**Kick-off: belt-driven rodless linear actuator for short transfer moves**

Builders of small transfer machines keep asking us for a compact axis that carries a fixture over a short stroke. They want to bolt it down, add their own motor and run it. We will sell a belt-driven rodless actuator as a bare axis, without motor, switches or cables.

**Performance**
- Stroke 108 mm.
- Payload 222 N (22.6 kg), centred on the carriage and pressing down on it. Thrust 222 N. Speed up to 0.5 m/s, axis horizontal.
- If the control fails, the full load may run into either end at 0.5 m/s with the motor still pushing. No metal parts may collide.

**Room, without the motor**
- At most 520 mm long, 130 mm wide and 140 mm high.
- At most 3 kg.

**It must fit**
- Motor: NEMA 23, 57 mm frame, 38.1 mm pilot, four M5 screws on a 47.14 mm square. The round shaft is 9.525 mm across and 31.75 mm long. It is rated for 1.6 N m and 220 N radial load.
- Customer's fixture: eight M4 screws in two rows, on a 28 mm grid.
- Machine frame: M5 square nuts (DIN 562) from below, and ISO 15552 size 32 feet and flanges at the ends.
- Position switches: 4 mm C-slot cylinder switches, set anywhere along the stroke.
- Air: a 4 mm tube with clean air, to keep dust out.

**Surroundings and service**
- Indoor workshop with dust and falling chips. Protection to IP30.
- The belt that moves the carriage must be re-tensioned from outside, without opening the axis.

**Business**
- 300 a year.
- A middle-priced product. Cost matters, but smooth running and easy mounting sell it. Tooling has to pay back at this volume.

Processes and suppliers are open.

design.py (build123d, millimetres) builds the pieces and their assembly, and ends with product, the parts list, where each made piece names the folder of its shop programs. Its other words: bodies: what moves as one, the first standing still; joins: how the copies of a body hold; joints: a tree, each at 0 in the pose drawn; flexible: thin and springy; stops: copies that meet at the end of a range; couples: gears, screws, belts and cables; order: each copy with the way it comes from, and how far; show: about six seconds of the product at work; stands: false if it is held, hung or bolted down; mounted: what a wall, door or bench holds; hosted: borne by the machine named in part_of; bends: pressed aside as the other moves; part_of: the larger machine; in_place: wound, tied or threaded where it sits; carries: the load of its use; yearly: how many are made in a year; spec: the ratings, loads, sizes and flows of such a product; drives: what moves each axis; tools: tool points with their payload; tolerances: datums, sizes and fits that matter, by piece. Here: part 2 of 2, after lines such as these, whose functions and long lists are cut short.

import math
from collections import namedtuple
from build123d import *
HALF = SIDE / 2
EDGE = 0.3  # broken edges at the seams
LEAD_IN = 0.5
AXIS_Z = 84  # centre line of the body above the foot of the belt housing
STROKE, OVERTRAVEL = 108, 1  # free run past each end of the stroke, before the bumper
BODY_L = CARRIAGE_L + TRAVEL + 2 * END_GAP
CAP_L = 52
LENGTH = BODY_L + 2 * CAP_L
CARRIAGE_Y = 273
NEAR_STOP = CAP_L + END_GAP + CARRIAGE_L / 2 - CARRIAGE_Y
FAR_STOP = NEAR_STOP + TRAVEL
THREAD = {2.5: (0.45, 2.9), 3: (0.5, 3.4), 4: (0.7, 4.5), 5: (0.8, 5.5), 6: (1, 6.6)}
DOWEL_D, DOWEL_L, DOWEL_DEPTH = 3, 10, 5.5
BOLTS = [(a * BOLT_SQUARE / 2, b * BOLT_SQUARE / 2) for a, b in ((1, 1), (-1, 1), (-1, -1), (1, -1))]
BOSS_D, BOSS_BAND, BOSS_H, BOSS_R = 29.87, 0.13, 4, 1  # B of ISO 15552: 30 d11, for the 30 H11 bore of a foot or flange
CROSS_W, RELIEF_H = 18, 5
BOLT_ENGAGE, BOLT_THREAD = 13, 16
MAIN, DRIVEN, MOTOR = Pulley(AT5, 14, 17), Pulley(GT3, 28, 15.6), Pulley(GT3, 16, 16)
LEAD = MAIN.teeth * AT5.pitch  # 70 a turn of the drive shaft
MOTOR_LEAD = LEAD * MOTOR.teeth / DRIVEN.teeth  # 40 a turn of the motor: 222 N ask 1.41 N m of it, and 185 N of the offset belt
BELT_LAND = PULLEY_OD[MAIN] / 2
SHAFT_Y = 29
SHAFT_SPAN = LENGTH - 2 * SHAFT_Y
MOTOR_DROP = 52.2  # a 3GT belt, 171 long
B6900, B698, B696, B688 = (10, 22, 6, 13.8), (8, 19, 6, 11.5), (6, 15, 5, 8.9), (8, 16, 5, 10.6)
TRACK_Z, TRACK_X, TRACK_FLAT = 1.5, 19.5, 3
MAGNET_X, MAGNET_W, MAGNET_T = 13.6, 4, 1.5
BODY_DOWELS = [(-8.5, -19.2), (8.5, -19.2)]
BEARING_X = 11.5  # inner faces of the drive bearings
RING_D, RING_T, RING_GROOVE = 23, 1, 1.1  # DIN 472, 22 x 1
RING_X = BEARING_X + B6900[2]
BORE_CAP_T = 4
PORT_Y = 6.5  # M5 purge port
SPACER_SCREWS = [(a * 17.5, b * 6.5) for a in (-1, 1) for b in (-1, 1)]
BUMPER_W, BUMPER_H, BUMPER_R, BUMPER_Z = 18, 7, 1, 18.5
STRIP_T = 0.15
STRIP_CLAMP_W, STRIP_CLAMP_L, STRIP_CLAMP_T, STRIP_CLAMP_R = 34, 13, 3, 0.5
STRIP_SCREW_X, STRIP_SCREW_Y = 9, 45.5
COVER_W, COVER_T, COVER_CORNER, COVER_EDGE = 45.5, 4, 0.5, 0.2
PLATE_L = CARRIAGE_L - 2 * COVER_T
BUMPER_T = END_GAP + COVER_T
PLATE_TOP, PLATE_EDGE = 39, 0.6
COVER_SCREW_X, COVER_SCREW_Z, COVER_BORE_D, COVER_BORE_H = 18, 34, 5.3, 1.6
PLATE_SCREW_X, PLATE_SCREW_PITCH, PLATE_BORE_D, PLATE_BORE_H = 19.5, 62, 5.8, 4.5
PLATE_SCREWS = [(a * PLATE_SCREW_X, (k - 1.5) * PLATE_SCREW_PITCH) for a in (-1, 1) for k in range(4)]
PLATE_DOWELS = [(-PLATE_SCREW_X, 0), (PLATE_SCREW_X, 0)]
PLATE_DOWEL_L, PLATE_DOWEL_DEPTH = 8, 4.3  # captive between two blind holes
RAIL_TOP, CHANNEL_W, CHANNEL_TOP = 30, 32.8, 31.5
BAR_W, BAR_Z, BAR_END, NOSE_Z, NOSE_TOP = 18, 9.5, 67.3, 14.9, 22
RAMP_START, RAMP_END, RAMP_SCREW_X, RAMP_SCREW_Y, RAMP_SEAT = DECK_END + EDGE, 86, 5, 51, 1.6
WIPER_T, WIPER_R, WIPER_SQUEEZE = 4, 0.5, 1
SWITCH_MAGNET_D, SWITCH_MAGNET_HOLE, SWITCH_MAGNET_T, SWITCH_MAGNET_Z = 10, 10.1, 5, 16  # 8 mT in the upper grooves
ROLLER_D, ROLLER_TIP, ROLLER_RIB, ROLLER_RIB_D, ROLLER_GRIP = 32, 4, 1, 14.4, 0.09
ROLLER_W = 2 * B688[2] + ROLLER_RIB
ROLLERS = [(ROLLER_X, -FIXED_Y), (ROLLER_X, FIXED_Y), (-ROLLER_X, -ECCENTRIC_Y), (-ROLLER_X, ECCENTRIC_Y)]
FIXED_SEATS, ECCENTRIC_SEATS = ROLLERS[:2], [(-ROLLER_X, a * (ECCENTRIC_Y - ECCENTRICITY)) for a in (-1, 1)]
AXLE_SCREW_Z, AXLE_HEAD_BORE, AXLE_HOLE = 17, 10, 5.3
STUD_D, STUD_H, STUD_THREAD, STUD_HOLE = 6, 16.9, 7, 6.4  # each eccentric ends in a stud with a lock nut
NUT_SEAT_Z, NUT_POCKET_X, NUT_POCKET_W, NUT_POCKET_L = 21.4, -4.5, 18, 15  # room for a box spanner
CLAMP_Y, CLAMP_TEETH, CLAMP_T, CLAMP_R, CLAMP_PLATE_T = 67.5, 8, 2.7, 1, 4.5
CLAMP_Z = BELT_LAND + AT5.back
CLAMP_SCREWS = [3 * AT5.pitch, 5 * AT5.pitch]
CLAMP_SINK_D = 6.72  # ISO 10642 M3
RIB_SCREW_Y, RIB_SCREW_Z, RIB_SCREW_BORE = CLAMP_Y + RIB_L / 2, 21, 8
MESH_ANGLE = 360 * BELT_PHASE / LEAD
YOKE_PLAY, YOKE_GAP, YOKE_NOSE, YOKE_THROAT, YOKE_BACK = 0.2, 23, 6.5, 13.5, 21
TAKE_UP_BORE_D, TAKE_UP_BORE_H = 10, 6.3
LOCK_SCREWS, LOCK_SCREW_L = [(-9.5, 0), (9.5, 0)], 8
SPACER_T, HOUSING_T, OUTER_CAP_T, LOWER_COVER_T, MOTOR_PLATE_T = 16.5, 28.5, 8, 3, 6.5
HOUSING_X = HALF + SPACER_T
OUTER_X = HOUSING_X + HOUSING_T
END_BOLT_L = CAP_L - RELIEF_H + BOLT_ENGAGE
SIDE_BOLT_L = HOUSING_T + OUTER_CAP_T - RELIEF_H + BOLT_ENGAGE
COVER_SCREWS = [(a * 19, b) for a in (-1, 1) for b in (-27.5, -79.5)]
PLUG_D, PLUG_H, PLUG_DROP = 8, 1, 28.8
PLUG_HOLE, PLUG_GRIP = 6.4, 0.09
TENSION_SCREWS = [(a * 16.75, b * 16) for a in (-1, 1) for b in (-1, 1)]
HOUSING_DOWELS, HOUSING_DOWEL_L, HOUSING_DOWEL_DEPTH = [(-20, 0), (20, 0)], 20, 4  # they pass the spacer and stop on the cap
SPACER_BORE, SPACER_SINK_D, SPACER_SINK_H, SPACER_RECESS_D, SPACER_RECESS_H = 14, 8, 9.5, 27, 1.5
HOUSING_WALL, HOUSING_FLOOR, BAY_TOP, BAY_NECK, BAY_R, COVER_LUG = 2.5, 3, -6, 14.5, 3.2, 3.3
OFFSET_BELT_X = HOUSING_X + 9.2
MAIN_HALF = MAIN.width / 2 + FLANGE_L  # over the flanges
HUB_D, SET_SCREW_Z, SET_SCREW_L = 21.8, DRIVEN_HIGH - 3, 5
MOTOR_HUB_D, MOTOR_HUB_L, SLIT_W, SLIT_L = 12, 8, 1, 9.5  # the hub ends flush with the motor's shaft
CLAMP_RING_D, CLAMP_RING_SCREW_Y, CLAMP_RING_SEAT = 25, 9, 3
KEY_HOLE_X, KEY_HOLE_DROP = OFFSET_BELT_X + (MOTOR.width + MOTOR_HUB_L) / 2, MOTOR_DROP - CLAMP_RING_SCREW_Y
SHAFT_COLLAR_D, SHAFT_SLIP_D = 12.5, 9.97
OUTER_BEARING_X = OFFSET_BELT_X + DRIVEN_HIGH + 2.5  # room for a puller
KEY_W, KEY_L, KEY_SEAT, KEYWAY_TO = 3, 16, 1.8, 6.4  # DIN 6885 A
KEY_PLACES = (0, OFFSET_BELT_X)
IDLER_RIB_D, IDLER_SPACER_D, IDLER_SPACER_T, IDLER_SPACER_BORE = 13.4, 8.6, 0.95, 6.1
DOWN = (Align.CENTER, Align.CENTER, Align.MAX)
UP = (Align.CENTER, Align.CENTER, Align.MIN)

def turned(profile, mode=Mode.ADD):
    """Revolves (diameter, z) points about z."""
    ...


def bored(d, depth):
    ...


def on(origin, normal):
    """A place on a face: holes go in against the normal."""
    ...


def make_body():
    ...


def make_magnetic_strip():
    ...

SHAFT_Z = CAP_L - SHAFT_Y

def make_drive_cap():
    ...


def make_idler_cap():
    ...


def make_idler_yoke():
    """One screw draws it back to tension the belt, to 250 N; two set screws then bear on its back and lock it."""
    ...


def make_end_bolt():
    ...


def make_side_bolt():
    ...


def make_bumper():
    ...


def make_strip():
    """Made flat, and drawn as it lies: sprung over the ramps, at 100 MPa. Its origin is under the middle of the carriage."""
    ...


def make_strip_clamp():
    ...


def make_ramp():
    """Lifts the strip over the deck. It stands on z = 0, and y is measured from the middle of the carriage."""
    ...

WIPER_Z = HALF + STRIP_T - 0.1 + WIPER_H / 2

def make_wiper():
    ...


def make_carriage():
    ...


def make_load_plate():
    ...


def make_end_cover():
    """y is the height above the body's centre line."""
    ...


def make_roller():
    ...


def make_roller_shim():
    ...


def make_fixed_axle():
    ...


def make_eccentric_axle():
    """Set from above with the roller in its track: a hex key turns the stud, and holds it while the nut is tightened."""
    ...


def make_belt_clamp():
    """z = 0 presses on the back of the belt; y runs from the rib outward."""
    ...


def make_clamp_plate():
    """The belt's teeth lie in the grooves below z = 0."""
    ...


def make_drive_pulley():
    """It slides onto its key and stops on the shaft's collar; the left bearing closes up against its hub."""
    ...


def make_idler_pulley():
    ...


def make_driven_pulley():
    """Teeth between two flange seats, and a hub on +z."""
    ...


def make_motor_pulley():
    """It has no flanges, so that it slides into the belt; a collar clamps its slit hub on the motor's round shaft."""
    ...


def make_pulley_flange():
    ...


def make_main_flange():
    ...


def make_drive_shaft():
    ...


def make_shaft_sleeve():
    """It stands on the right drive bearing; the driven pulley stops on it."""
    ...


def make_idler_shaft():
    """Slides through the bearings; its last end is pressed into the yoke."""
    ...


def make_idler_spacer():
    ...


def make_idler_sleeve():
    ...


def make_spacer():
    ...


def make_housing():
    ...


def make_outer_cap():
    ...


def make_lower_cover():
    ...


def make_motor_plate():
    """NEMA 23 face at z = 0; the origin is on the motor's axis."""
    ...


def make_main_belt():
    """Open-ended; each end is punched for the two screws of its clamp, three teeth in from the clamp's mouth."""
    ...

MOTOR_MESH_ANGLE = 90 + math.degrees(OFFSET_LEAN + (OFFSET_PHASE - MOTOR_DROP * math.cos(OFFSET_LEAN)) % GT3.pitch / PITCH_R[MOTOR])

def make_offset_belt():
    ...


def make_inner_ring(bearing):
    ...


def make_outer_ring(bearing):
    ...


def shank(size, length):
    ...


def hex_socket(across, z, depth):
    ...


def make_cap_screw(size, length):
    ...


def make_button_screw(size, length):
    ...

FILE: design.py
def make_countersunk_screw(size, length):
    with BuildPart() as screw:
        turned([*shank(size, length)[:3], (size, (size - CLAMP_SINK_D) / 2), (CLAMP_SINK_D, 0), (0, 0)])
        hex_socket(2, 0, 1.3)
    return screw.part


def make_set_screw(size, length):
    with BuildPart() as screw:
        turned([*shank(size, length), (0, 0)])
        hex_socket(size / 2, 0, 0.39 * length)
    return screw.part


WASHERS = {5: (5.3, 10, 1), 6: (6.4, 12, 1.6)}  # ISO 7089: bore, outside, thickness


def make_washer(size):
    bore, outside, thickness = WASHERS[size]
    with BuildPart() as washer:
        Cylinder(outside / 2, thickness, align=UP)
        Hole(bore / 2)
    return washer.part


def make_thin_nut():
    with BuildPart() as nut:
        with BuildSketch():
            RegularPolygon(10 / 2, 6, major_radius=False)
        extrude(amount=3)
        turned([(STUD_D, 0), (9.9, 0), (11.6, 0.6), (11.6, 2.4), (9.9, 3), (STUD_D, 3)], Mode.INTERSECT)
    return nut.part


def make_clamp_collar():
    """Slit on +y; its screw comes from +x."""
    with BuildPart() as collar:
        Cylinder(CLAMP_RING_D / 2, MOTOR_HUB_L)
        chamfer(collar.edges().filter_by(GeomType.CIRCLE), EDGE)
        Hole(MOTOR_HUB_D / 2)
        Box(SLIT_W, CLAMP_RING_D, MOTOR_HUB_L, align=(Align.CENTER, Align.MIN, Align.CENTER), mode=Mode.SUBTRACT)
        with Locations(on((CLAMP_RING_D / 2, CLAMP_RING_SCREW_Y, 0), (1, 0, 0))):
            bored(6, CLAMP_RING_D / 2 - CLAMP_RING_SEAT)
            bored(THREAD[3][1], CLAMP_RING_D / 2)
            bored(3, CLAMP_RING_D)
    return collar.part


def make_pin(d, length, edge=0.3):
    with BuildPart() as pin:
        Cylinder(d / 2, length, align=UP)
        chamfer(pin.edges().filter_by(GeomType.CIRCLE), edge)
    return pin.part


def make_key():
    with BuildPart() as key:
        with BuildSketch():
            SlotOverall(KEY_L, KEY_W)
        extrude(amount=KEY_W)
    return key.part


def make_retaining_ring():
    with BuildPart() as ring:
        with BuildSketch():
            Circle(RING_D / 2)
            with Locations((0, 0.5)):
                Circle(RING_D / 2 - 2, mode=Mode.SUBTRACT)
            with Locations((-4, 8.6), (4, 8.6)):
                Circle(1.9)
                Circle(0.8, mode=Mode.SUBTRACT)
            Rectangle(5, RING_D, align=(Align.CENTER, Align.MIN), mode=Mode.SUBTRACT)
        extrude(amount=RING_T)
    return ring.part


def make_bore_cap():
    d = B6900[1] + 0.6  # its rubber rim is squeezed into the bore
    with BuildPart() as cap:
        turned([(0, 0), (d, 0), (d, LEAD_IN - BORE_CAP_T), (d - 1, -BORE_CAP_T), (d - 3, -BORE_CAP_T), (d - 3, -1), (0, -1)])
    return cap.part


def make_plug():
    with BuildPart() as plug:
        with BuildSketch(Plane.XZ):
            with BuildLine():
                stem = (PLUG_HOLE + PLUG_GRIP) / 2
                ribs = [p for z in (-3.5, -2, -0.5) for p in ((stem, z - 0.6), (stem, z), (stem - 0.3, z))]
                Polyline((0, PLUG_H), (0, -0.5), (stem - 1, -0.5), (stem - 1, -5), (stem - 0.4, -5), *ribs, (stem - 0.3, 0), (PLUG_D / 2, 0), (PLUG_D / 2, 0.2))
                TangentArc((0, PLUG_H), (PLUG_D / 2, 0.2), tangent=(1, 0))
            make_face()
        revolve(axis=Axis.Z)
    return plug.part


ELBOW_HEX_Z, ELBOW_HEX_H, ELBOW_STEM_H, ELBOW_AXIS_H = 2.1, 3.7, 6.8, 9.5
ELBOW_BORE, ELBOW_THREAD, ELBOW_SWIVEL_D, ELBOW_SWIVEL_L = 2.5, 4, 5, 4


def make_elbow_stem():
    """M5 stem of the push-in elbow; z = 0 seats on the cap."""
    with BuildPart() as stem:
        with BuildSketch(Plane.XY.offset(ELBOW_HEX_Z)):
            RegularPolygon(8 / 2, 6, major_radius=False, rotation=15)
        extrude(amount=ELBOW_HEX_H)
        low, high = ELBOW_HEX_Z, ELBOW_HEX_Z + ELBOW_HEX_H
        turned([(0, low), (7.9, low), (8.9, low + 0.4), (8.9, high - 0.4), (7.9, high), (0, high)], Mode.INTERSECT)
        turned([*shank(5, ELBOW_THREAD), (7.8, 0), (7.8, ELBOW_STEM_H), (0, ELBOW_STEM_H)])
        with Locations((0, 0, ELBOW_STEM_H)):
            CounterBoreHole(ELBOW_BORE / 2, ELBOW_SWIVEL_D / 2, ELBOW_SWIVEL_L)
    return stem.part


def make_elbow_body():
    """Swivel body with its release button, for 4 mm tube; the tube leaves along -z, the stem lies along +x."""
    with BuildPart() as elbow:
        Sphere(3)
        turned([(0, 0), (6, 0), (6, -3.9), (8.6, -6), (8.6, -13), (7.8, -13.4), (5.8, -13.4), (5.8, -14.2), (7.9, -14.2), (7.9, -15.1),
                (7.1, -15.5), (0, -15.5)])
        with Locations(on((0, 0, 0), (1, 0, 0))):
            Cylinder(3, ELBOW_AXIS_H - ELBOW_STEM_H, align=UP)
            with Locations((0, 0, ELBOW_AXIS_H - ELBOW_STEM_H)):
                Cylinder(4, 0.6, align=DOWN)
                Cylinder(ELBOW_SWIVEL_D / 2 + 0.02, ELBOW_SWIVEL_L, align=UP)
            Cylinder(ELBOW_BORE / 2, ELBOW_AXIS_H, align=UP, mode=Mode.SUBTRACT)
        turned([(0, 1.5), (ELBOW_BORE + 0.5, 1.5), (ELBOW_BORE + 0.5, -4), (4.1, -4), (4.1, -15.5), (0, -15.5)], Mode.SUBTRACT)
    return elbow.part


if __name__ == "__main__":
    # Places
    FACING_NEAR, FACING_RIGHT, FLIP = Plane.XZ.location, Plane.YZ.location, Rot(180, 0, 0)
    middle = Pos(0, LENGTH / 2, AXIS_Z)
    ends = [middle * Rot(0, 0, a) * Pos(0, -LENGTH / 2, 0) for a in (0, 180)]
    caps = [end * Pos(0, CAP_L, 0) * FACING_NEAR for end in ends]
    slide = Pos(0, CARRIAGE_Y, AXIS_Z)
    noses = [slide * Rot(0, 0, a) for a in (180, 0)]
    covers = [nose * Rot(0, 0, 180) * Pos(0, -PLATE_L / 2, 0) * FACING_NEAR for nose in noses]
    wheels = [slide * Pos(x, y, TRACK_Z) for x, y in ROLLERS]
    wheel_bearings = [wheel * Pos(0, 0, z) for wheel in wheels for z in (-ROLLER_W / 2, ROLLER_RIB / 2)]
    side = Pos(0, SHAFT_Y, AXIS_Z) * FACING_RIGHT
    in_mesh = Rot(0, 0, -MESH_ANGLE)
    shaft = side * in_mesh
    idler = side * Pos(SHAFT_SPAN, 0, 0) * in_mesh
    drive_bearings = [shaft * Pos(0, 0, z) for z in (-RING_X, BEARING_X)]
    idler_bearings = [idler * Pos(0, 0, z) for z in (-MAIN_HALF, MAIN_HALF - B696[2])]
    driven = shaft * Pos(0, 0, OFFSET_BELT_X)
    motor = side * Pos(0, -MOTOR_DROP, 0)
    collar = motor * Pos(0, 0, KEY_HOLE_X)
    port = Pos(-HALF, PORT_Y, AXIS_Z)

    # Pieces with several copies
    end_bolt, side_bolt, bumper, magnetic_strip = make_end_bolt(), make_side_bolt(), make_bumper(), make_magnetic_strip()
    strip_clamp, ramp, wiper, end_cover = make_strip_clamp(), make_ramp(), make_wiper(), make_end_cover()
    roller, roller_shim, fixed_axle, eccentric_axle = make_roller(), make_roller_shim(), make_fixed_axle(), make_eccentric_axle()
    belt_clamp, clamp_plate, idler_spacer = make_belt_clamp(), make_clamp_plate(), make_idler_spacer()
    flange, main_flange, key, plug, nut = make_pulley_flange(), make_main_flange(), make_key(), make_plug(), make_thin_nut()
    inner = {b: make_inner_ring(b) for b in (B6900, B698, B696, B688)}
    outer = {b: make_outer_ring(b) for b in (B6900, B698, B696, B688)}
    cap_screw = {s: make_cap_screw(*s) for s in ((3, 10), (4, 8), (4, 16), (5, 12))}
    button = {s: make_button_screw(*s) for s in ((2.5, 8), (3, 8), (3, 20), (4, 8), (5, 8))}
    sunk_screw, lock_screw, washer = make_countersunk_screw(3, 8), make_set_screw(4, LOCK_SCREW_L), {s: make_washer(s) for s in WASHERS}
    dowel, plate_dowel, housing_dowel = (make_pin(DOWEL_D, length) for length in (DOWEL_L, PLATE_DOWEL_L, HOUSING_DOWEL_L))
    magnet, ring = make_pin(SWITCH_MAGNET_D, SWITCH_MAGNET_T, 0.15), make_retaining_ring()

    assembly = Compound(children=[
        middle * FACING_NEAR * make_body(),  # Body-1
        *[middle * Pos(a * MAGNET_X, 0, HALF) * magnetic_strip for a in (-1, 1)],  # Magnetic strip
        caps[0] * make_drive_cap(),  # Drive cap-1
        caps[1] * make_idler_cap(),  # Idler cap-1
        *[cap * Pos(x, y, -DOWEL_L / 2) * dowel for cap in caps for x, y in BODY_DOWELS],  # Cap dowel
        *[cap * Pos(x, y, CAP_L - RELIEF_H) * end_bolt for cap in caps for x, y in BOLTS],  # End bolt
        *[cap * Pos(0, BUMPER_Z, -BUMPER_T) * bumper for cap in caps],  # Bumper
        *[cap * Pos(0, BUMPER_Z, -BUMPER_T) * FLIP * button[3, 20] for cap in caps],  # Bumper screw
        slide * Pos(0, 0, HALF) * make_strip(),  # Strip-1
        *[end * Pos(0, STRIP_SCREW_Y, HALF + STRIP_T) * strip_clamp for end in ends],  # Strip clamp
        *[end * Pos(a * STRIP_SCREW_X, STRIP_SCREW_Y, HALF + STRIP_T + STRIP_CLAMP_T) * button[4, 8] for end in ends for a in (-1, 1)],  # Strip screw
        port * Rot(0, -90, 0) * make_elbow_stem(),  # Elbow stem-1
        port * Pos(-ELBOW_AXIS_H, 0, 0) * make_elbow_body(),  # Elbow body-1

        shaft * make_drive_shaft(),  # Drive shaft-1
        shaft * make_drive_pulley(),  # Drive pulley-1
        *[shaft * Pos(B6900[0] / 2 - KEY_SEAT, 0, z) * Rot(0, 90, 0) * key for z in KEY_PLACES],  # Key
        *[place * inner[B6900] for place in drive_bearings],  # Drive bearing inner
        *[place * outer[B6900] for place in drive_bearings],  # Drive bearing outer
        *[side * Pos(0, 0, z) * ring for z in (-RING_X - RING_T, RING_X)],  # Retaining ring
        side * FLIP * Pos(0, 0, HALF - LEAD_IN) * make_bore_cap(),  # Bore cap-1
        idler * make_idler_shaft(),  # Idler shaft-1
        idler * make_idler_pulley(),  # Idler pulley-1
        *[place * inner[B696] for place in idler_bearings],  # Idler bearing inner
        *[place * outer[B696] for place in idler_bearings],  # Idler bearing outer
        *[idler * Pos(0, 0, z) * idler_spacer for z in (-MAIN_HALF - IDLER_SPACER_T, MAIN_HALF)],  # Idler spacer
        idler * make_idler_sleeve(),  # Idler sleeve-1
        caps[1] * Pos(0, 0, SHAFT_Z) * make_idler_yoke(),  # Idler yoke-1
        caps[1] * Pos(0, 0, CAP_L + BOSS_H - TAKE_UP_BORE_H) * cap_screw[5, 12],  # Tension screw-1
        *[caps[1] * Pos(x, y, SHAFT_Z + YOKE_BACK + LOCK_SCREW_L) * lock_screw for x, y in LOCK_SCREWS],  # Lock screw
        *[place * turn * Pos(0, 0, MAIN.width / 2) * main_flange for place in (shaft, idler) for turn in (Rot(0, 0, 0), FLIP)],  # Main flange
        side * make_main_belt(),  # Main belt-1

        slide * make_carriage(),  # Carriage-1
        *[nose * Pos(BAR_W / 2, 0, SWITCH_MAGNET_Z) * Rot(0, -90, 0) * magnet for nose in noses],  # Switch magnet
        *[wheel * Pos(0, 0, BAR_Z - TRACK_Z) * fixed_axle for wheel in wheels[:2]],  # Fixed axle
        *[wheel * Pos(0, 0, BAR_Z - TRACK_Z) * Rot(0, 0, a) * eccentric_axle for wheel, a in zip(wheels[2:], (0, 180))],  # Eccentric axle
        *[wheel * roller for wheel in wheels],  # Roller
        *[wheel * roller_shim for wheel in wheels],  # Roller shim
        *[place * inner[B688] for place in wheel_bearings],  # Roller bearing inner
        *[place * outer[B688] for place in wheel_bearings],  # Roller bearing outer
        *[slide * Pos(x, y, AXLE_SCREW_Z) * cap_screw[5, 12] for x, y in FIXED_SEATS],  # Axle screw
        *[slide * Pos(x, y, NUT_SEAT_Z) * washer[6] for x, y in ECCENTRIC_SEATS],  # Eccentric washer
        *[slide * Pos(x, y, NUT_SEAT_Z + WASHERS[6][2]) * nut for x, y in ECCENTRIC_SEATS],  # Eccentric nut
        *[wheel * FLIP * Pos(0, 0, ROLLER_W / 2) * washer[5] for wheel in wheels],  # Roller washer
        *[wheel * FLIP * Pos(0, 0, ROLLER_W / 2 + WASHERS[5][2]) * button[5, 8] for wheel in wheels],  # Roller screw
        *[nose * Pos(0, CLAMP_Y, CLAMP_Z) * belt_clamp for nose in noses],  # Belt clamp
        *[nose * Pos(0, CLAMP_Y, BELT_LAND) * clamp_plate for nose in noses],  # Clamp plate
        *[nose * Pos(0, CLAMP_Y + y, CLAMP_Z + CLAMP_T) * sunk_screw for nose in noses for y in CLAMP_SCREWS],  # Clamp screw
        *[nose * Pos(0, RIB_SCREW_Y, RIB_SCREW_Z) * button[4, 8] for nose in noses],  # Rib screw
        *[nose * Pos(0, 0, NOSE_TOP) * ramp for nose in noses],  # Ramp
        *[nose * Pos(a * RAMP_SCREW_X, RAMP_SCREW_Y, NOSE_TOP + RAMP_SEAT) * button[2.5, 8] for nose in noses for a in (-1, 1)],  # Ramp screw
        *[slide * Pos(x, y, RAIL_TOP - PLATE_DOWEL_L / 2) * plate_dowel for x, y in PLATE_DOWELS],  # Plate dowel
        slide * make_load_plate(),  # Load plate-1
        *[slide * Pos(x, y, PLATE_TOP - PLATE_BORE_H) * cap_screw[3, 10] for x, y in PLATE_SCREWS],  # Plate screw
        *[cover * end_cover for cover in covers],  # End cover
        *[cover * Pos(0, WIPER_Z, -WIPER_T) * wiper for cover in covers],  # Wiper
        *[cover * Pos(a * COVER_SCREW_X, COVER_SCREW_Z, COVER_T - COVER_BORE_H) * button[2.5, 8] for cover in covers for a in (-1, 1)],  # End cover screw

        side * Pos(0, 0, HALF) * make_spacer(),  # Spacer-1
        *[side * Pos(x, y, HOUSING_X - SPACER_SINK_H) * cap_screw[4, 16] for x, y in SPACER_SCREWS],  # Spacer screw
        *[side * Pos(x, y, HALF) * housing_dowel for x, y in HOUSING_DOWELS],  # Housing dowel
        shaft * Pos(0, 0, RING_X) * make_shaft_sleeve(),  # Shaft sleeve-1
        driven * make_driven_pulley(),  # Driven pulley-1
        *[driven * turn * Pos(0, 0, DRIVEN.width / 2) * flange for turn in (Rot(0, 0, 0), FLIP)],  # Pulley flange
        driven * Pos(0, SHAFT_SLIP_D / 2 + SET_SCREW_L, SET_SCREW_Z) * Rot(-90, 0, 0) * make_set_screw(4, SET_SCREW_L),  # Hub screw-1
        motor * Pos(0, 0, OFFSET_BELT_X) * Rot(0, 0, -(MOTOR_MESH_ANGLE % (360 / MOTOR.teeth))) * make_motor_pulley(),  # Motor pulley-1
        collar * make_clamp_collar(),  # Clamp collar-1
        collar * Pos(CLAMP_RING_SEAT, CLAMP_RING_SCREW_Y, 0) * Rot(0, 90, 0) * cap_screw[3, 10],  # Collar screw-1
        side * Pos(0, 0, OFFSET_BELT_X) * Rot(0, 0, -90) * make_offset_belt(),  # Offset belt-1
        side * Pos(0, 0, HOUSING_X) * make_housing(),  # Housing-1
        motor * Pos(0, 0, HOUSING_X - MOTOR_PLATE_T) * make_motor_plate(),  # Motor plate-1
        *[motor * Pos(x, y, HOUSING_X + HOUSING_FLOOR) * cap_screw[4, 8] for x, y in TENSION_SCREWS],  # Motor plate screw
        shaft * Pos(0, 0, OUTER_BEARING_X) * inner[B698],  # Outer bearing inner-1
        shaft * Pos(0, 0, OUTER_BEARING_X) * outer[B698],  # Outer bearing outer-1
        side * Pos(0, 0, OUTER_X) * make_outer_cap(),  # Outer cap-1
        *[side * Pos(x, y, OUTER_X + OUTER_CAP_T - RELIEF_H) * side_bolt for x, y in BOLTS],  # Side bolt
        side * Pos(0, 0, OUTER_X) * make_lower_cover(),  # Lower cover-1
        *[side * Pos(x, y, OUTER_X + LOWER_COVER_T) * button[3, 8] for x, y in COVER_SCREWS],  # Lower cover screw
        Pos(HOUSING_X + HOUSING_T / 2, SHAFT_Y - HALF, AXIS_Z - PLUG_DROP) * FACING_NEAR * plug,  # Plug-1
        Pos(KEY_HOLE_X, SHAFT_Y + HALF, AXIS_Z - KEY_HOLE_DROP) * FACING_NEAR * FLIP * plug,  # Plug-2
    ])


def copies(name, *numbers):
    return [f"{name}-{k}" for k in numbers]


def put(names, way, travel):
    return {"put": names if isinstance(names, list) else [names], "from": way, "travel": travel}


def radial(angle):
    """Away from a pulley's axis, so many degrees on from its first groove."""
    return [0, math.sin(math.radians(MESH_ANGLE + angle)), math.cos(math.radians(MESH_ANGLE + angle))]


def made(folder, material, finish, **more):
    return {"folder": folder, "material": material, "finish": finish, **more}


def thread(male, size, start, end):
    return {"male": male, "d": size, "pitch": THREAD[size][0], "from": start, "to": end}


ALUMINIUM, STEEL, BLACK, CLEAR = "aluminium 6061-T6", "free-cutting steel 11SMnPb30", "black anodised", "aluminium"
RIGHT, LEFT, FAR, NEAR, ABOVE, BELOW = [1, 0, 0], [-1, 0, 0], [0, 1, 0], [0, -1, 0], [0, 0, 1], [0, 0, -1]
FOUR, EIGHT = range(1, 5), range(1, 9)
ELBOW = "push-in swivel elbow M5 for 4 mm tube"
COLLAR_THREAD_END = -math.sqrt(CLAMP_RING_D ** 2 / 4 - CLAMP_RING_SCREW_Y ** 2)
MOTOR_RANGE = [-360 * y / MOTOR_LEAD for y in (FAR_STOP, NEAR_STOP)]
MOTOR_FAR, MOTOR_NEAR = (-360 * y / MOTOR_LEAD for y in (FAR_STOP - OVERTRAVEL, NEAR_STOP + OVERTRAVEL))

product = {
    "name": "Belt-driven rodless linear actuator, size 32, 108 mm stroke",
    "yearly": 300,
    "pieces": {
        "Body": made("body", "aluminium 6063-T6", CLEAR, threads=[
            thread(False, 6, [x, y, end * BODY_L / 2], [x, y, end * (BODY_L / 2 - BOLT_THREAD)]) for end in (-1, 1) for x, y in BOLTS]),
        "Drive cap": made("drive_cap", ALUMINIUM, BLACK),
        "Idler cap": made("idler_cap", ALUMINIUM, BLACK),
        "End bolt": made("end_bolt", STEEL, "zinc steel", threads=[thread(True, 6, [0, 0, BOLT_THREAD - END_BOLT_L], [0, 0, -END_BOLT_L])]),
        "Side bolt": made("side_bolt", STEEL, "zinc steel", threads=[thread(True, 6, [0, 0, BOLT_THREAD - SIDE_BOLT_L], [0, 0, -SIDE_BOLT_L])]),

        "Bumper": made("bumper", "rubber NBR", "black rubber"),
        "Strip": made("strip", "stainless steel 430", "blackened steel", flexible=True),
        "Strip clamp": made("strip_clamp", ALUMINIUM, BLACK),
        "Drive shaft": made("drive_shaft", "alloy steel 42CrMo4", "steel"),
        "Drive pulley": made("drive_pulley", ALUMINIUM, CLEAR),
        "Idler shaft": made("idler_shaft", "alloy steel 42CrMo4", "steel"),
        "Idler pulley": made("idler_pulley", ALUMINIUM, CLEAR),
        "Main flange": made("main_flange", ALUMINIUM, CLEAR),
        "Idler yoke": made("idler_yoke", ALUMINIUM, CLEAR),
        "Idler spacer": made("idler_spacer", STEEL, "blackened steel"),
        "Idler sleeve": made("idler_sleeve", STEEL, "blackened steel"),
        "Carriage": made("carriage", ALUMINIUM, CLEAR),
        "Fixed axle": made("fixed_axle", STEEL, "blackened steel"),
        "Eccentric axle": made("eccentric_axle", STEEL, "blackened steel"),
        "Roller": made("roller", "acetal (POM)", "white plastic"),
        "Roller shim": made("roller_shim", STEEL, "blackened steel"),
        "Belt clamp": made("belt_clamp", "steel C45", "blackened steel"),
        "Clamp plate": made("clamp_plate", ALUMINIUM, CLEAR),
        "Ramp": made("ramp", "acetal (POM)", "white plastic"),
        "Load plate": made("load_plate", ALUMINIUM, CLEAR),
        "End cover": made("end_cover", ALUMINIUM, BLACK),
        "Wiper": made("wiper", "felt", "grey felt"),
        "Spacer": made("spacer", ALUMINIUM, BLACK, threads=[thread(False, 6, [x, y, SPACER_T], [x, y, 0]) for x, y in BOLTS]),
        "Shaft sleeve": made("shaft_sleeve", STEEL, "blackened steel"),
        "Driven pulley": made("driven_pulley", ALUMINIUM, CLEAR),
        "Motor pulley": made("motor_pulley", ALUMINIUM, CLEAR),
        "Pulley flange": made("pulley_flange", ALUMINIUM, CLEAR),
        "Housing": made("housing", ALUMINIUM, BLACK),
        "Motor plate": made("motor_plate", ALUMINIUM, BLACK),
        "Outer cap": made("outer_cap", ALUMINIUM, BLACK),
        "Lower cover": made("lower_cover", ALUMINIUM, BLACK),
        "Main belt": {"bought": f"timing belt 16 AT5, open length {2 * SHAFT_SPAN + LEAD - 2 * CLAMP_Y:g}, polyurethane with high-flex steel cords",
                      "material": "TPU", "finish": "black rubber", "grams": 40},
        "Offset belt": {"bought": "timing belt 171-3GT-15, endless, with glass cords", "material": "rubber CR", "finish": "black rubber", "grams": 7},
        "Clamp collar": {"bought": "one-piece clamp collar 12 x 25 x 8", "material": "steel C45", "finish": "blackened steel", "grams": 21,
                         "threads": [thread(False, 3, [-SLIT_W / 2, CLAMP_RING_SCREW_Y, 0], [COLLAR_THREAD_END, CLAMP_RING_SCREW_Y, 0])]},
        "Magnetic strip": {"bought": "flexible ferrite magnet strip 4 x 1.5", "finish": "dark grey plastic", "grams": 7},
        "Switch magnet": {"bought": "MAGNET 10x5"},
        "Elbow stem": {"bought": ELBOW, "material": "brass", "finish": "nickel", "grams": 3, "threads": [thread(True, 5, [0, 0, 0], [0, 0, -ELBOW_THREAD])]},
        "Elbow body": {"bought": ELBOW, "material": "PA6", "finish": "black plastic", "grams": 1},
        "Plug": {"bought": "ribbed dome plug for a 6.4 hole", "material": "PA6", "finish": "black plastic", "grams": 0.1},
        "Bore cap": {"bought": "bore sealing cap 22 x 4", "material": "rubber NBR", "finish": "black rubber", "grams": 2},
        "Retaining ring": {"bought": "internal circlip DIN 472 22x1", "material": "spring steel", "finish": "blackened steel", "grams": 1, "flexible": True},
        "Key": {"bought": "parallel key DIN 6885 A 3x3x16", "material": "steel C45", "finish": "steel", "grams": 1},
        **{f"{place} bearing {ring}": {"bought": f"BEARING {number}"}
           for place, number in (("Drive", 6900), ("Outer", 698), ("Idler", 696), ("Roller", 688)) for ring in ("inner", "outer")},
        "Cap dowel": {"bought": "ISO2338 3x10"},
        "Plate dowel": {"bought": "ISO2338 3x8"},
        "Housing dowel": {"bought": "ISO2338 3x20"},
        # Every screw on the carriage, on a pulley or in a bumper goes in with medium threadlocker.
        "Bumper screw": {"bought": "ISO7380 M3x20"},
        "Strip screw": {"bought": "ISO7380 M4x8", "finish": "stainless steel"},
        "Axle screw": {"bought": "ISO4762 M5x12"},
        "Eccentric washer": {"bought": "ISO7089 M6"},
        "Eccentric nut": {"bought": "ISO4035 M6"},
        "Roller washer": {"bought": "ISO7089 M5"},
        "Roller screw": {"bought": "ISO7380 M5x8"},
        "Clamp screw": {"bought": "ISO10642 M3x8"},
        "Rib screw": {"bought": "ISO7380 M4x8"},
        "Tension screw": {"bought": "ISO4762 M5x12"},
        "Lock screw": {"bought": "ISO4026 M4x8"},
        "Ramp screw": {"bought": "ISO7380 M2.5x8"},
        "Plate screw": {"bought": "ISO4762 M3x10", "finish": "stainless steel"},
        "End cover screw": {"bought": "ISO7380 M2.5x8", "finish": "stainless steel"},
        "Spacer screw": {"bought": "ISO4762 M4x16"},
        "Hub screw": {"bought": "ISO4026 M4x5"},
        "Collar screw": {"bought": "ISO4762 M3x10"},
        "Motor plate screw": {"bought": "ISO4762 M4x8"},
        "Lower cover screw": {"bought": "ISO7380 M3x8", "finish": "stainless steel"},
    },
    "bodies": {
        "frame": ["Body-1"],
        "carriage": ["Carriage-1", "Load plate-1",
                     *[c for name in ("Switch magnet", "Fixed axle", "Axle screw", "Eccentric axle", "Eccentric washer", "Eccentric nut", "Belt clamp",
                                      "Clamp plate", "Rib screw", "Ramp", "Plate dowel", "End cover", "Wiper") for c in copies(name, 1, 2)],
                     *[c for name in ("Roller shim", "Roller washer", "Roller screw", "Clamp screw", "Ramp screw", "End cover screw")
                       for c in copies(name, *FOUR)],
                     *copies("Roller bearing inner", *EIGHT), *copies("Plate screw", *EIGHT)],
        **{f"roller {k}": [f"Roller-{k}", *copies("Roller bearing outer", 2 * k - 1, 2 * k)] for k in FOUR},
        "drive shaft": ["Drive shaft-1", "Drive pulley-1", "Outer bearing inner-1", "Shaft sleeve-1", "Driven pulley-1", "Hub screw-1",
                        *[c for name in ("Main flange", "Drive bearing inner", "Key", "Pulley flange") for c in copies(name, 1, 2)]],
        "idler": ["Idler pulley-1", *copies("Main flange", 3, 4), *copies("Idler bearing outer", 1, 2)],
        "motor pulley": ["Motor pulley-1", "Clamp collar-1", "Collar screw-1"],
    },
    "joins": [
        *[[c, "Body-1", "glue"] for c in copies("Magnetic strip", 1, 2)],
        *[[c, "Body-1", "press"] for c in copies("Cap dowel", *FOUR)],  # all dowels are m6 in H7, and captive
        *[[c, "Carriage-1", "glue"] for c in copies("Switch magnet", 1, 2)],
        *[[c, "Carriage-1", "press"] for c in copies("Plate dowel", 1, 2)],
        *[[f"Wiper-{k}", f"End cover-{k}", "glue"] for k in (1, 2)],
        *[[f"Roller bearing outer-{k}", f"Roller-{(k + 1) // 2}", "press"] for k in EIGHT],
        *[[c, "Spacer-1", "press"] for c in copies("Housing dowel", 1, 2)],
        *[[c, "Drive shaft-1", "press"] for c in [*copies("Drive bearing inner", 1, 2), "Outer bearing inner-1"]],
        *[[c, "Idler pulley-1", "press"] for c in copies("Idler bearing outer", 1, 2)],
        ["Idler shaft-1", "Idler yoke-1", "press"],
        *[[c, "Drive pulley-1", "press"] for c in copies("Main flange", 1, 2)],
        *[[c, "Idler pulley-1", "press"] for c in copies("Main flange", 3, 4)],
        ["Clamp collar-1", "Motor pulley-1", "clamp"],
        *[[c, "Driven pulley-1", "press"] for c in copies("Pulley flange", 1, 2)],
        ["Elbow body-1", "Elbow stem-1", "press"],  # sold as one fitting, whose body is captive and swivels on an O-ring
        ["Bore cap-1", "Drive cap-1", "press"],
        *[[c, "Housing-1", "press"] for c in copies("Plug", 1, 2)],
    ],
    "joints": [
        {"name": "travel", "type": "slide", "on": "frame", "moves": "carriage", "at": [0, CARRIAGE_Y, AXIS_Z], "axis": FAR, "range": [NEAR_STOP, FAR_STOP]},
        {"name": "drive shaft", "type": "hinge", "on": "frame", "moves": "drive shaft", "at": [0, SHAFT_Y, AXIS_Z], "axis": RIGHT},
        {"name": "idler", "type": "hinge", "on": "frame", "moves": "idler", "at": [0, SHAFT_Y + SHAFT_SPAN, AXIS_Z], "axis": RIGHT},
        # The axis is sold without a motor; this pulley runs on the shaft of the machine's motor.
        {"name": "motor pulley", "type": "hinge", "on": "frame", "moves": "motor pulley", "at": [OFFSET_BELT_X, SHAFT_Y, AXIS_Z - MOTOR_DROP],
         "axis": RIGHT, "range": MOTOR_RANGE, "hosted": True},
        *[{"name": f"roller {k}", "type": "hinge", "on": "carriage", "moves": f"roller {k}", "at": [x, CARRIAGE_Y + y, AXIS_Z + TRACK_Z], "axis": ABOVE}
          for k, (x, y) in enumerate(ROLLERS, 1)],
    ],
    "stops": [{"joint": "travel", "at": NEAR_STOP, "between": ["Carriage-1", "Bumper-1"]},
              {"joint": "travel", "at": FAR_STOP, "between": ["Carriage-1", "Bumper-2"]}],
    "couples": [
        {"follows": "drive shaft", "drive": "motor pulley", "ratio": MOTOR.teeth / DRIVEN.teeth, "between": ["Driven pulley-1", "Motor pulley-1"], "belt": "Offset belt-1"},
        {"follows": "idler", "drive": "drive shaft", "between": ["Idler pulley-1", "Drive pulley-1"], "belt": "Main belt-1"},
        {"follows": "travel", "drive": "drive shaft", "ratio": -LEAD / 360, "between": ["Drive pulley-1", "Clamp plate-1"], "belt": "Main belt-1"},
        *[{"follows": f"roller {k}", "drive": "travel", "between": [f"Roller-{k}", "Body-1"], "friction": True} for k in FOUR],
    ],
    # The carriage lifts the strip with its ramps, and each end cover lays it down again with its wiper.
    "bends": [["Strip-1", c] for c in ["Carriage-1", *copies("Ramp", 1, 2), *copies("End cover", 1, 2), *copies("Wiper", 1, 2)]],
    "order": [
        {"put": ["Body-1"]},
        put(copies("Magnetic strip", 1, 2), ABOVE, 10),
        put(copies("Cap dowel", 1, 2), NEAR, 15),
        put(copies("Cap dowel", 3, 4), FAR, 15),
        *[{"group": f"roller {k}", "steps": [
            {"put": [f"Roller-{k}"]},
            put([f"Roller bearing inner-{2 * k - 1}", f"Roller bearing outer-{2 * k - 1}"], BELOW, 10),
            put(f"Roller shim-{k}", ABOVE, 10),
            put([f"Roller bearing inner-{2 * k}", f"Roller bearing outer-{2 * k}"], ABOVE, 10),
            put(axle, ABOVE, 15),
            put(f"Roller washer-{k}", BELOW, 10),
            put(f"Roller screw-{k}", BELOW, 15)]} for k, axle in enumerate(copies("Fixed axle", 1, 2) + copies("Eccentric axle", 1, 2), 1)],
        {"group": "carriage", "steps": [
            {"put": ["Carriage-1"]},
            put("Switch magnet-1", LEFT, 20),
            put("Switch magnet-2", RIGHT, 20),
            put(copies("Plate dowel", 1, 2), ABOVE, 15),
            *[put(f"@roller {k}", BELOW, 25) for k in FOUR],
            put(copies("Axle screw", 1, 2), ABOVE, 45),
            put(copies("Eccentric washer", 1, 2), ABOVE, 20),
            put(copies("Eccentric nut", 1, 2), ABOVE, 20)]},
        {"group": "drive pulley", "steps": [
            {"put": ["Drive pulley-1"]}, put("Main flange-1", RIGHT, 10), put("Main flange-2", LEFT, 10)]},
        {"group": "idler", "steps": [
            {"put": ["Idler pulley-1"]},
            put("Main flange-3", RIGHT, 10),
            put("Main flange-4", LEFT, 10),
            put(["Idler bearing inner-1", "Idler bearing outer-1"], LEFT, 10),
            put("Idler sleeve-1", RIGHT, 20),
            put(["Idler bearing inner-2", "Idler bearing outer-2"], RIGHT, 10)]},
        {"group": "yoke", "steps": [
            {"put": ["Idler yoke-1"]},
            put("@idler", NEAR, 25),
            put(copies("Idler spacer", 1, 2), NEAR, 20),
            put("Idler shaft-1", RIGHT, 35)]},
        # On the bench, the open belt is laid round both pulleys and its ends are clamped. The carriage slides onto the clamps' ribs from the side.
        {"group": "drive train", "steps": [
            {"put": ["@yoke"]},
            {"put": ["Main belt-1"], "in_place": "threaded"},
            put("@drive pulley", FAR, 40),
            put(copies("Clamp plate", 1, 2), LEFT, 25),
            put(copies("Belt clamp", 1, 2), ABOVE, 10),
            put(copies("Clamp screw", *FOUR), ABOVE, 15),
            put("@carriage", LEFT, 50),
            put(copies("Rib screw", 1, 2), ABOVE, 20)]},
        # It all goes into the body, drive pulley first, with the eccentrics slack; they are set and locked from above once it is in.
        put("@drive train", FAR, 400),
        {"group": "drive end", "steps": [{"put": ["Drive cap-1"]}, put("Bumper-1", FAR, 10), put("Bumper screw-1", FAR, 25)]},
        put("@drive end", NEAR, 60),
        put(copies("End bolt", *FOUR), NEAR, 70),
        {"group": "drive shaft", "steps": [
            {"put": ["Drive shaft-1"]},
            put("Key-1", radial(90), 10),
            put(["Drive bearing inner-2", "Drive bearing outer-2"], RIGHT, 70)]},
        put("@drive shaft", RIGHT, 45),
        put(["Drive bearing inner-1", "Drive bearing outer-1"], LEFT, 15),  # the press backs up the shaft's outer end
        put("Retaining ring-1", LEFT, 15),
        put("Retaining ring-2", RIGHT, 70),
        {"group": "idler end", "steps": [{"put": ["Idler cap-1"]}, put("Bumper-2", NEAR, 10), put("Bumper screw-2", NEAR, 25)]},
        put("@idler end", FAR, 65),
        put(copies("End bolt", 5, 6, 7, 8), FAR, 70),
        put("Tension screw-1", FAR, 25),
        put(copies("Lock screw", 1, 2), FAR, 15),
        put(copies("Ramp", 1, 2), ABOVE, 20),
        put(copies("Ramp screw", *FOUR), ABOVE, 20),
        put("Strip-1", ABOVE, 20),
        put(copies("Strip clamp", 1, 2), ABOVE, 15),
        put(copies("Strip screw", *FOUR), ABOVE, 15),
        put("Load plate-1", ABOVE, 20),
        put(copies("Plate screw", *EIGHT), ABOVE, 20),
        *[{"group": f"cover {k}", "steps": [{"put": [f"End cover-{k}"]}, put(f"Wiper-{k}", way, 10)]} for k, way in ((1, FAR), (2, NEAR))],
        put("@cover 1", NEAR, 20),
        put(copies("End cover screw", 1, 2), NEAR, 15),
        put("@cover 2", FAR, 15),
        put(copies("End cover screw", 3, 4), FAR, 15),
        put("Spacer-1", RIGHT, 60),
        put(copies("Spacer screw", *FOUR), RIGHT, 30),
        put(copies("Housing dowel", 1, 2), RIGHT, 25),
        put("Shaft sleeve-1", RIGHT, 60),
        put("Key-2", radial(90), 10),
        {"group": "driven pulley", "steps": [
            {"put": ["Driven pulley-1"]}, put("Pulley flange-1", RIGHT, 15), put("Pulley flange-2", LEFT, 10)]},
        put("@driven pulley", RIGHT, 40),
        put("Hub screw-1", radial(0), 10),
        put(["Outer bearing inner-1", "Outer bearing outer-1"], RIGHT, 15),  # the press backs up the shaft's inner end through the open bore
        put("Bore cap-1", LEFT, 10),
        {"group": "housing", "steps": [
            {"put": ["Housing-1"]}, put("Motor plate-1", LEFT, 15), put(copies("Motor plate screw", *FOUR), RIGHT, 40)]},
        put("@housing", RIGHT, 45),
        {"group": "motor pulley", "steps": [
            {"put": ["Motor pulley-1"]}, put("Clamp collar-1", RIGHT, 15), put("Collar screw-1", FAR, 20)]},
        {"put": ["Offset belt-1"], "in_place": "threaded"},
        put("@motor pulley", RIGHT, 35),
        put("Outer cap-1", RIGHT, 20),
        put(copies("Side bolt", *FOUR), RIGHT, 55),
        put("Lower cover-1", RIGHT, 15),
        put(copies("Lower cover screw", *FOUR), RIGHT, 15),
        put("Plug-1", NEAR, 10),
        put("Plug-2", FAR, 10),
        put(["Elbow stem-1", "Elbow body-1"], LEFT, 10),
    ],
    "show": [{"move": {"motor pulley": MOTOR_NEAR}, "seconds": 1.8}, {"move": {"motor pulley": MOTOR_FAR}, "seconds": 1.8},
             {"move": {"motor pulley": (MOTOR_NEAR + MOTOR_FAR) / 2}, "seconds": 1.2}, {"move": {"motor pulley": 0}, "seconds": 1.2}],
    # A bare axis has no drives and no electrics: motor, encoder and switches are the user's.
    "drives": [],
    "tools": [{"on": "Load plate-1", "at": [0, CARRIAGE_Y, AXIS_Z + PLATE_TOP], "payload_kg": 22.6}],
    "carries": [{"on": ["Load plate-1"], "newtons": 222}],
    "spec": {
        "grams": 2300,
        "size": [LENGTH + 2 * BOSS_H, 117, 123],
        "mates": [["Motor plate-1", "NEMA 23"], ["Drive cap-1", "M5"], ["Load plate-1", "M4"]],
        "work": [{"drive": "motor pulley", "by": "motor", "out": "travel", "travel": STROKE, "newtons": 222}],
        "flows": [{"of": "air", "bar": 0.005, "in": [-HALF - ELBOW_AXIS_H, PORT_Y, AXIS_Z - 13], "out": [0, CAP_L + 20, AXIS_Z], "bore": 2}],
    },
    "tolerances": {piece: {"features": [{"at": [BOSS_D / 2, 0, face + BOSS_H / 2], "size": [-BOSS_BAND / 2, BOSS_BAND / 2]}]}
                   for piece, face in (("Drive cap", CAP_L), ("Idler cap", CAP_L), ("Outer cap", OUTER_CAP_T))},
    "stands": False,
    "mounted": ["Body-1"],  # by its T-slot
    "part_of": "transfer machine with a NEMA 23 motor",
}
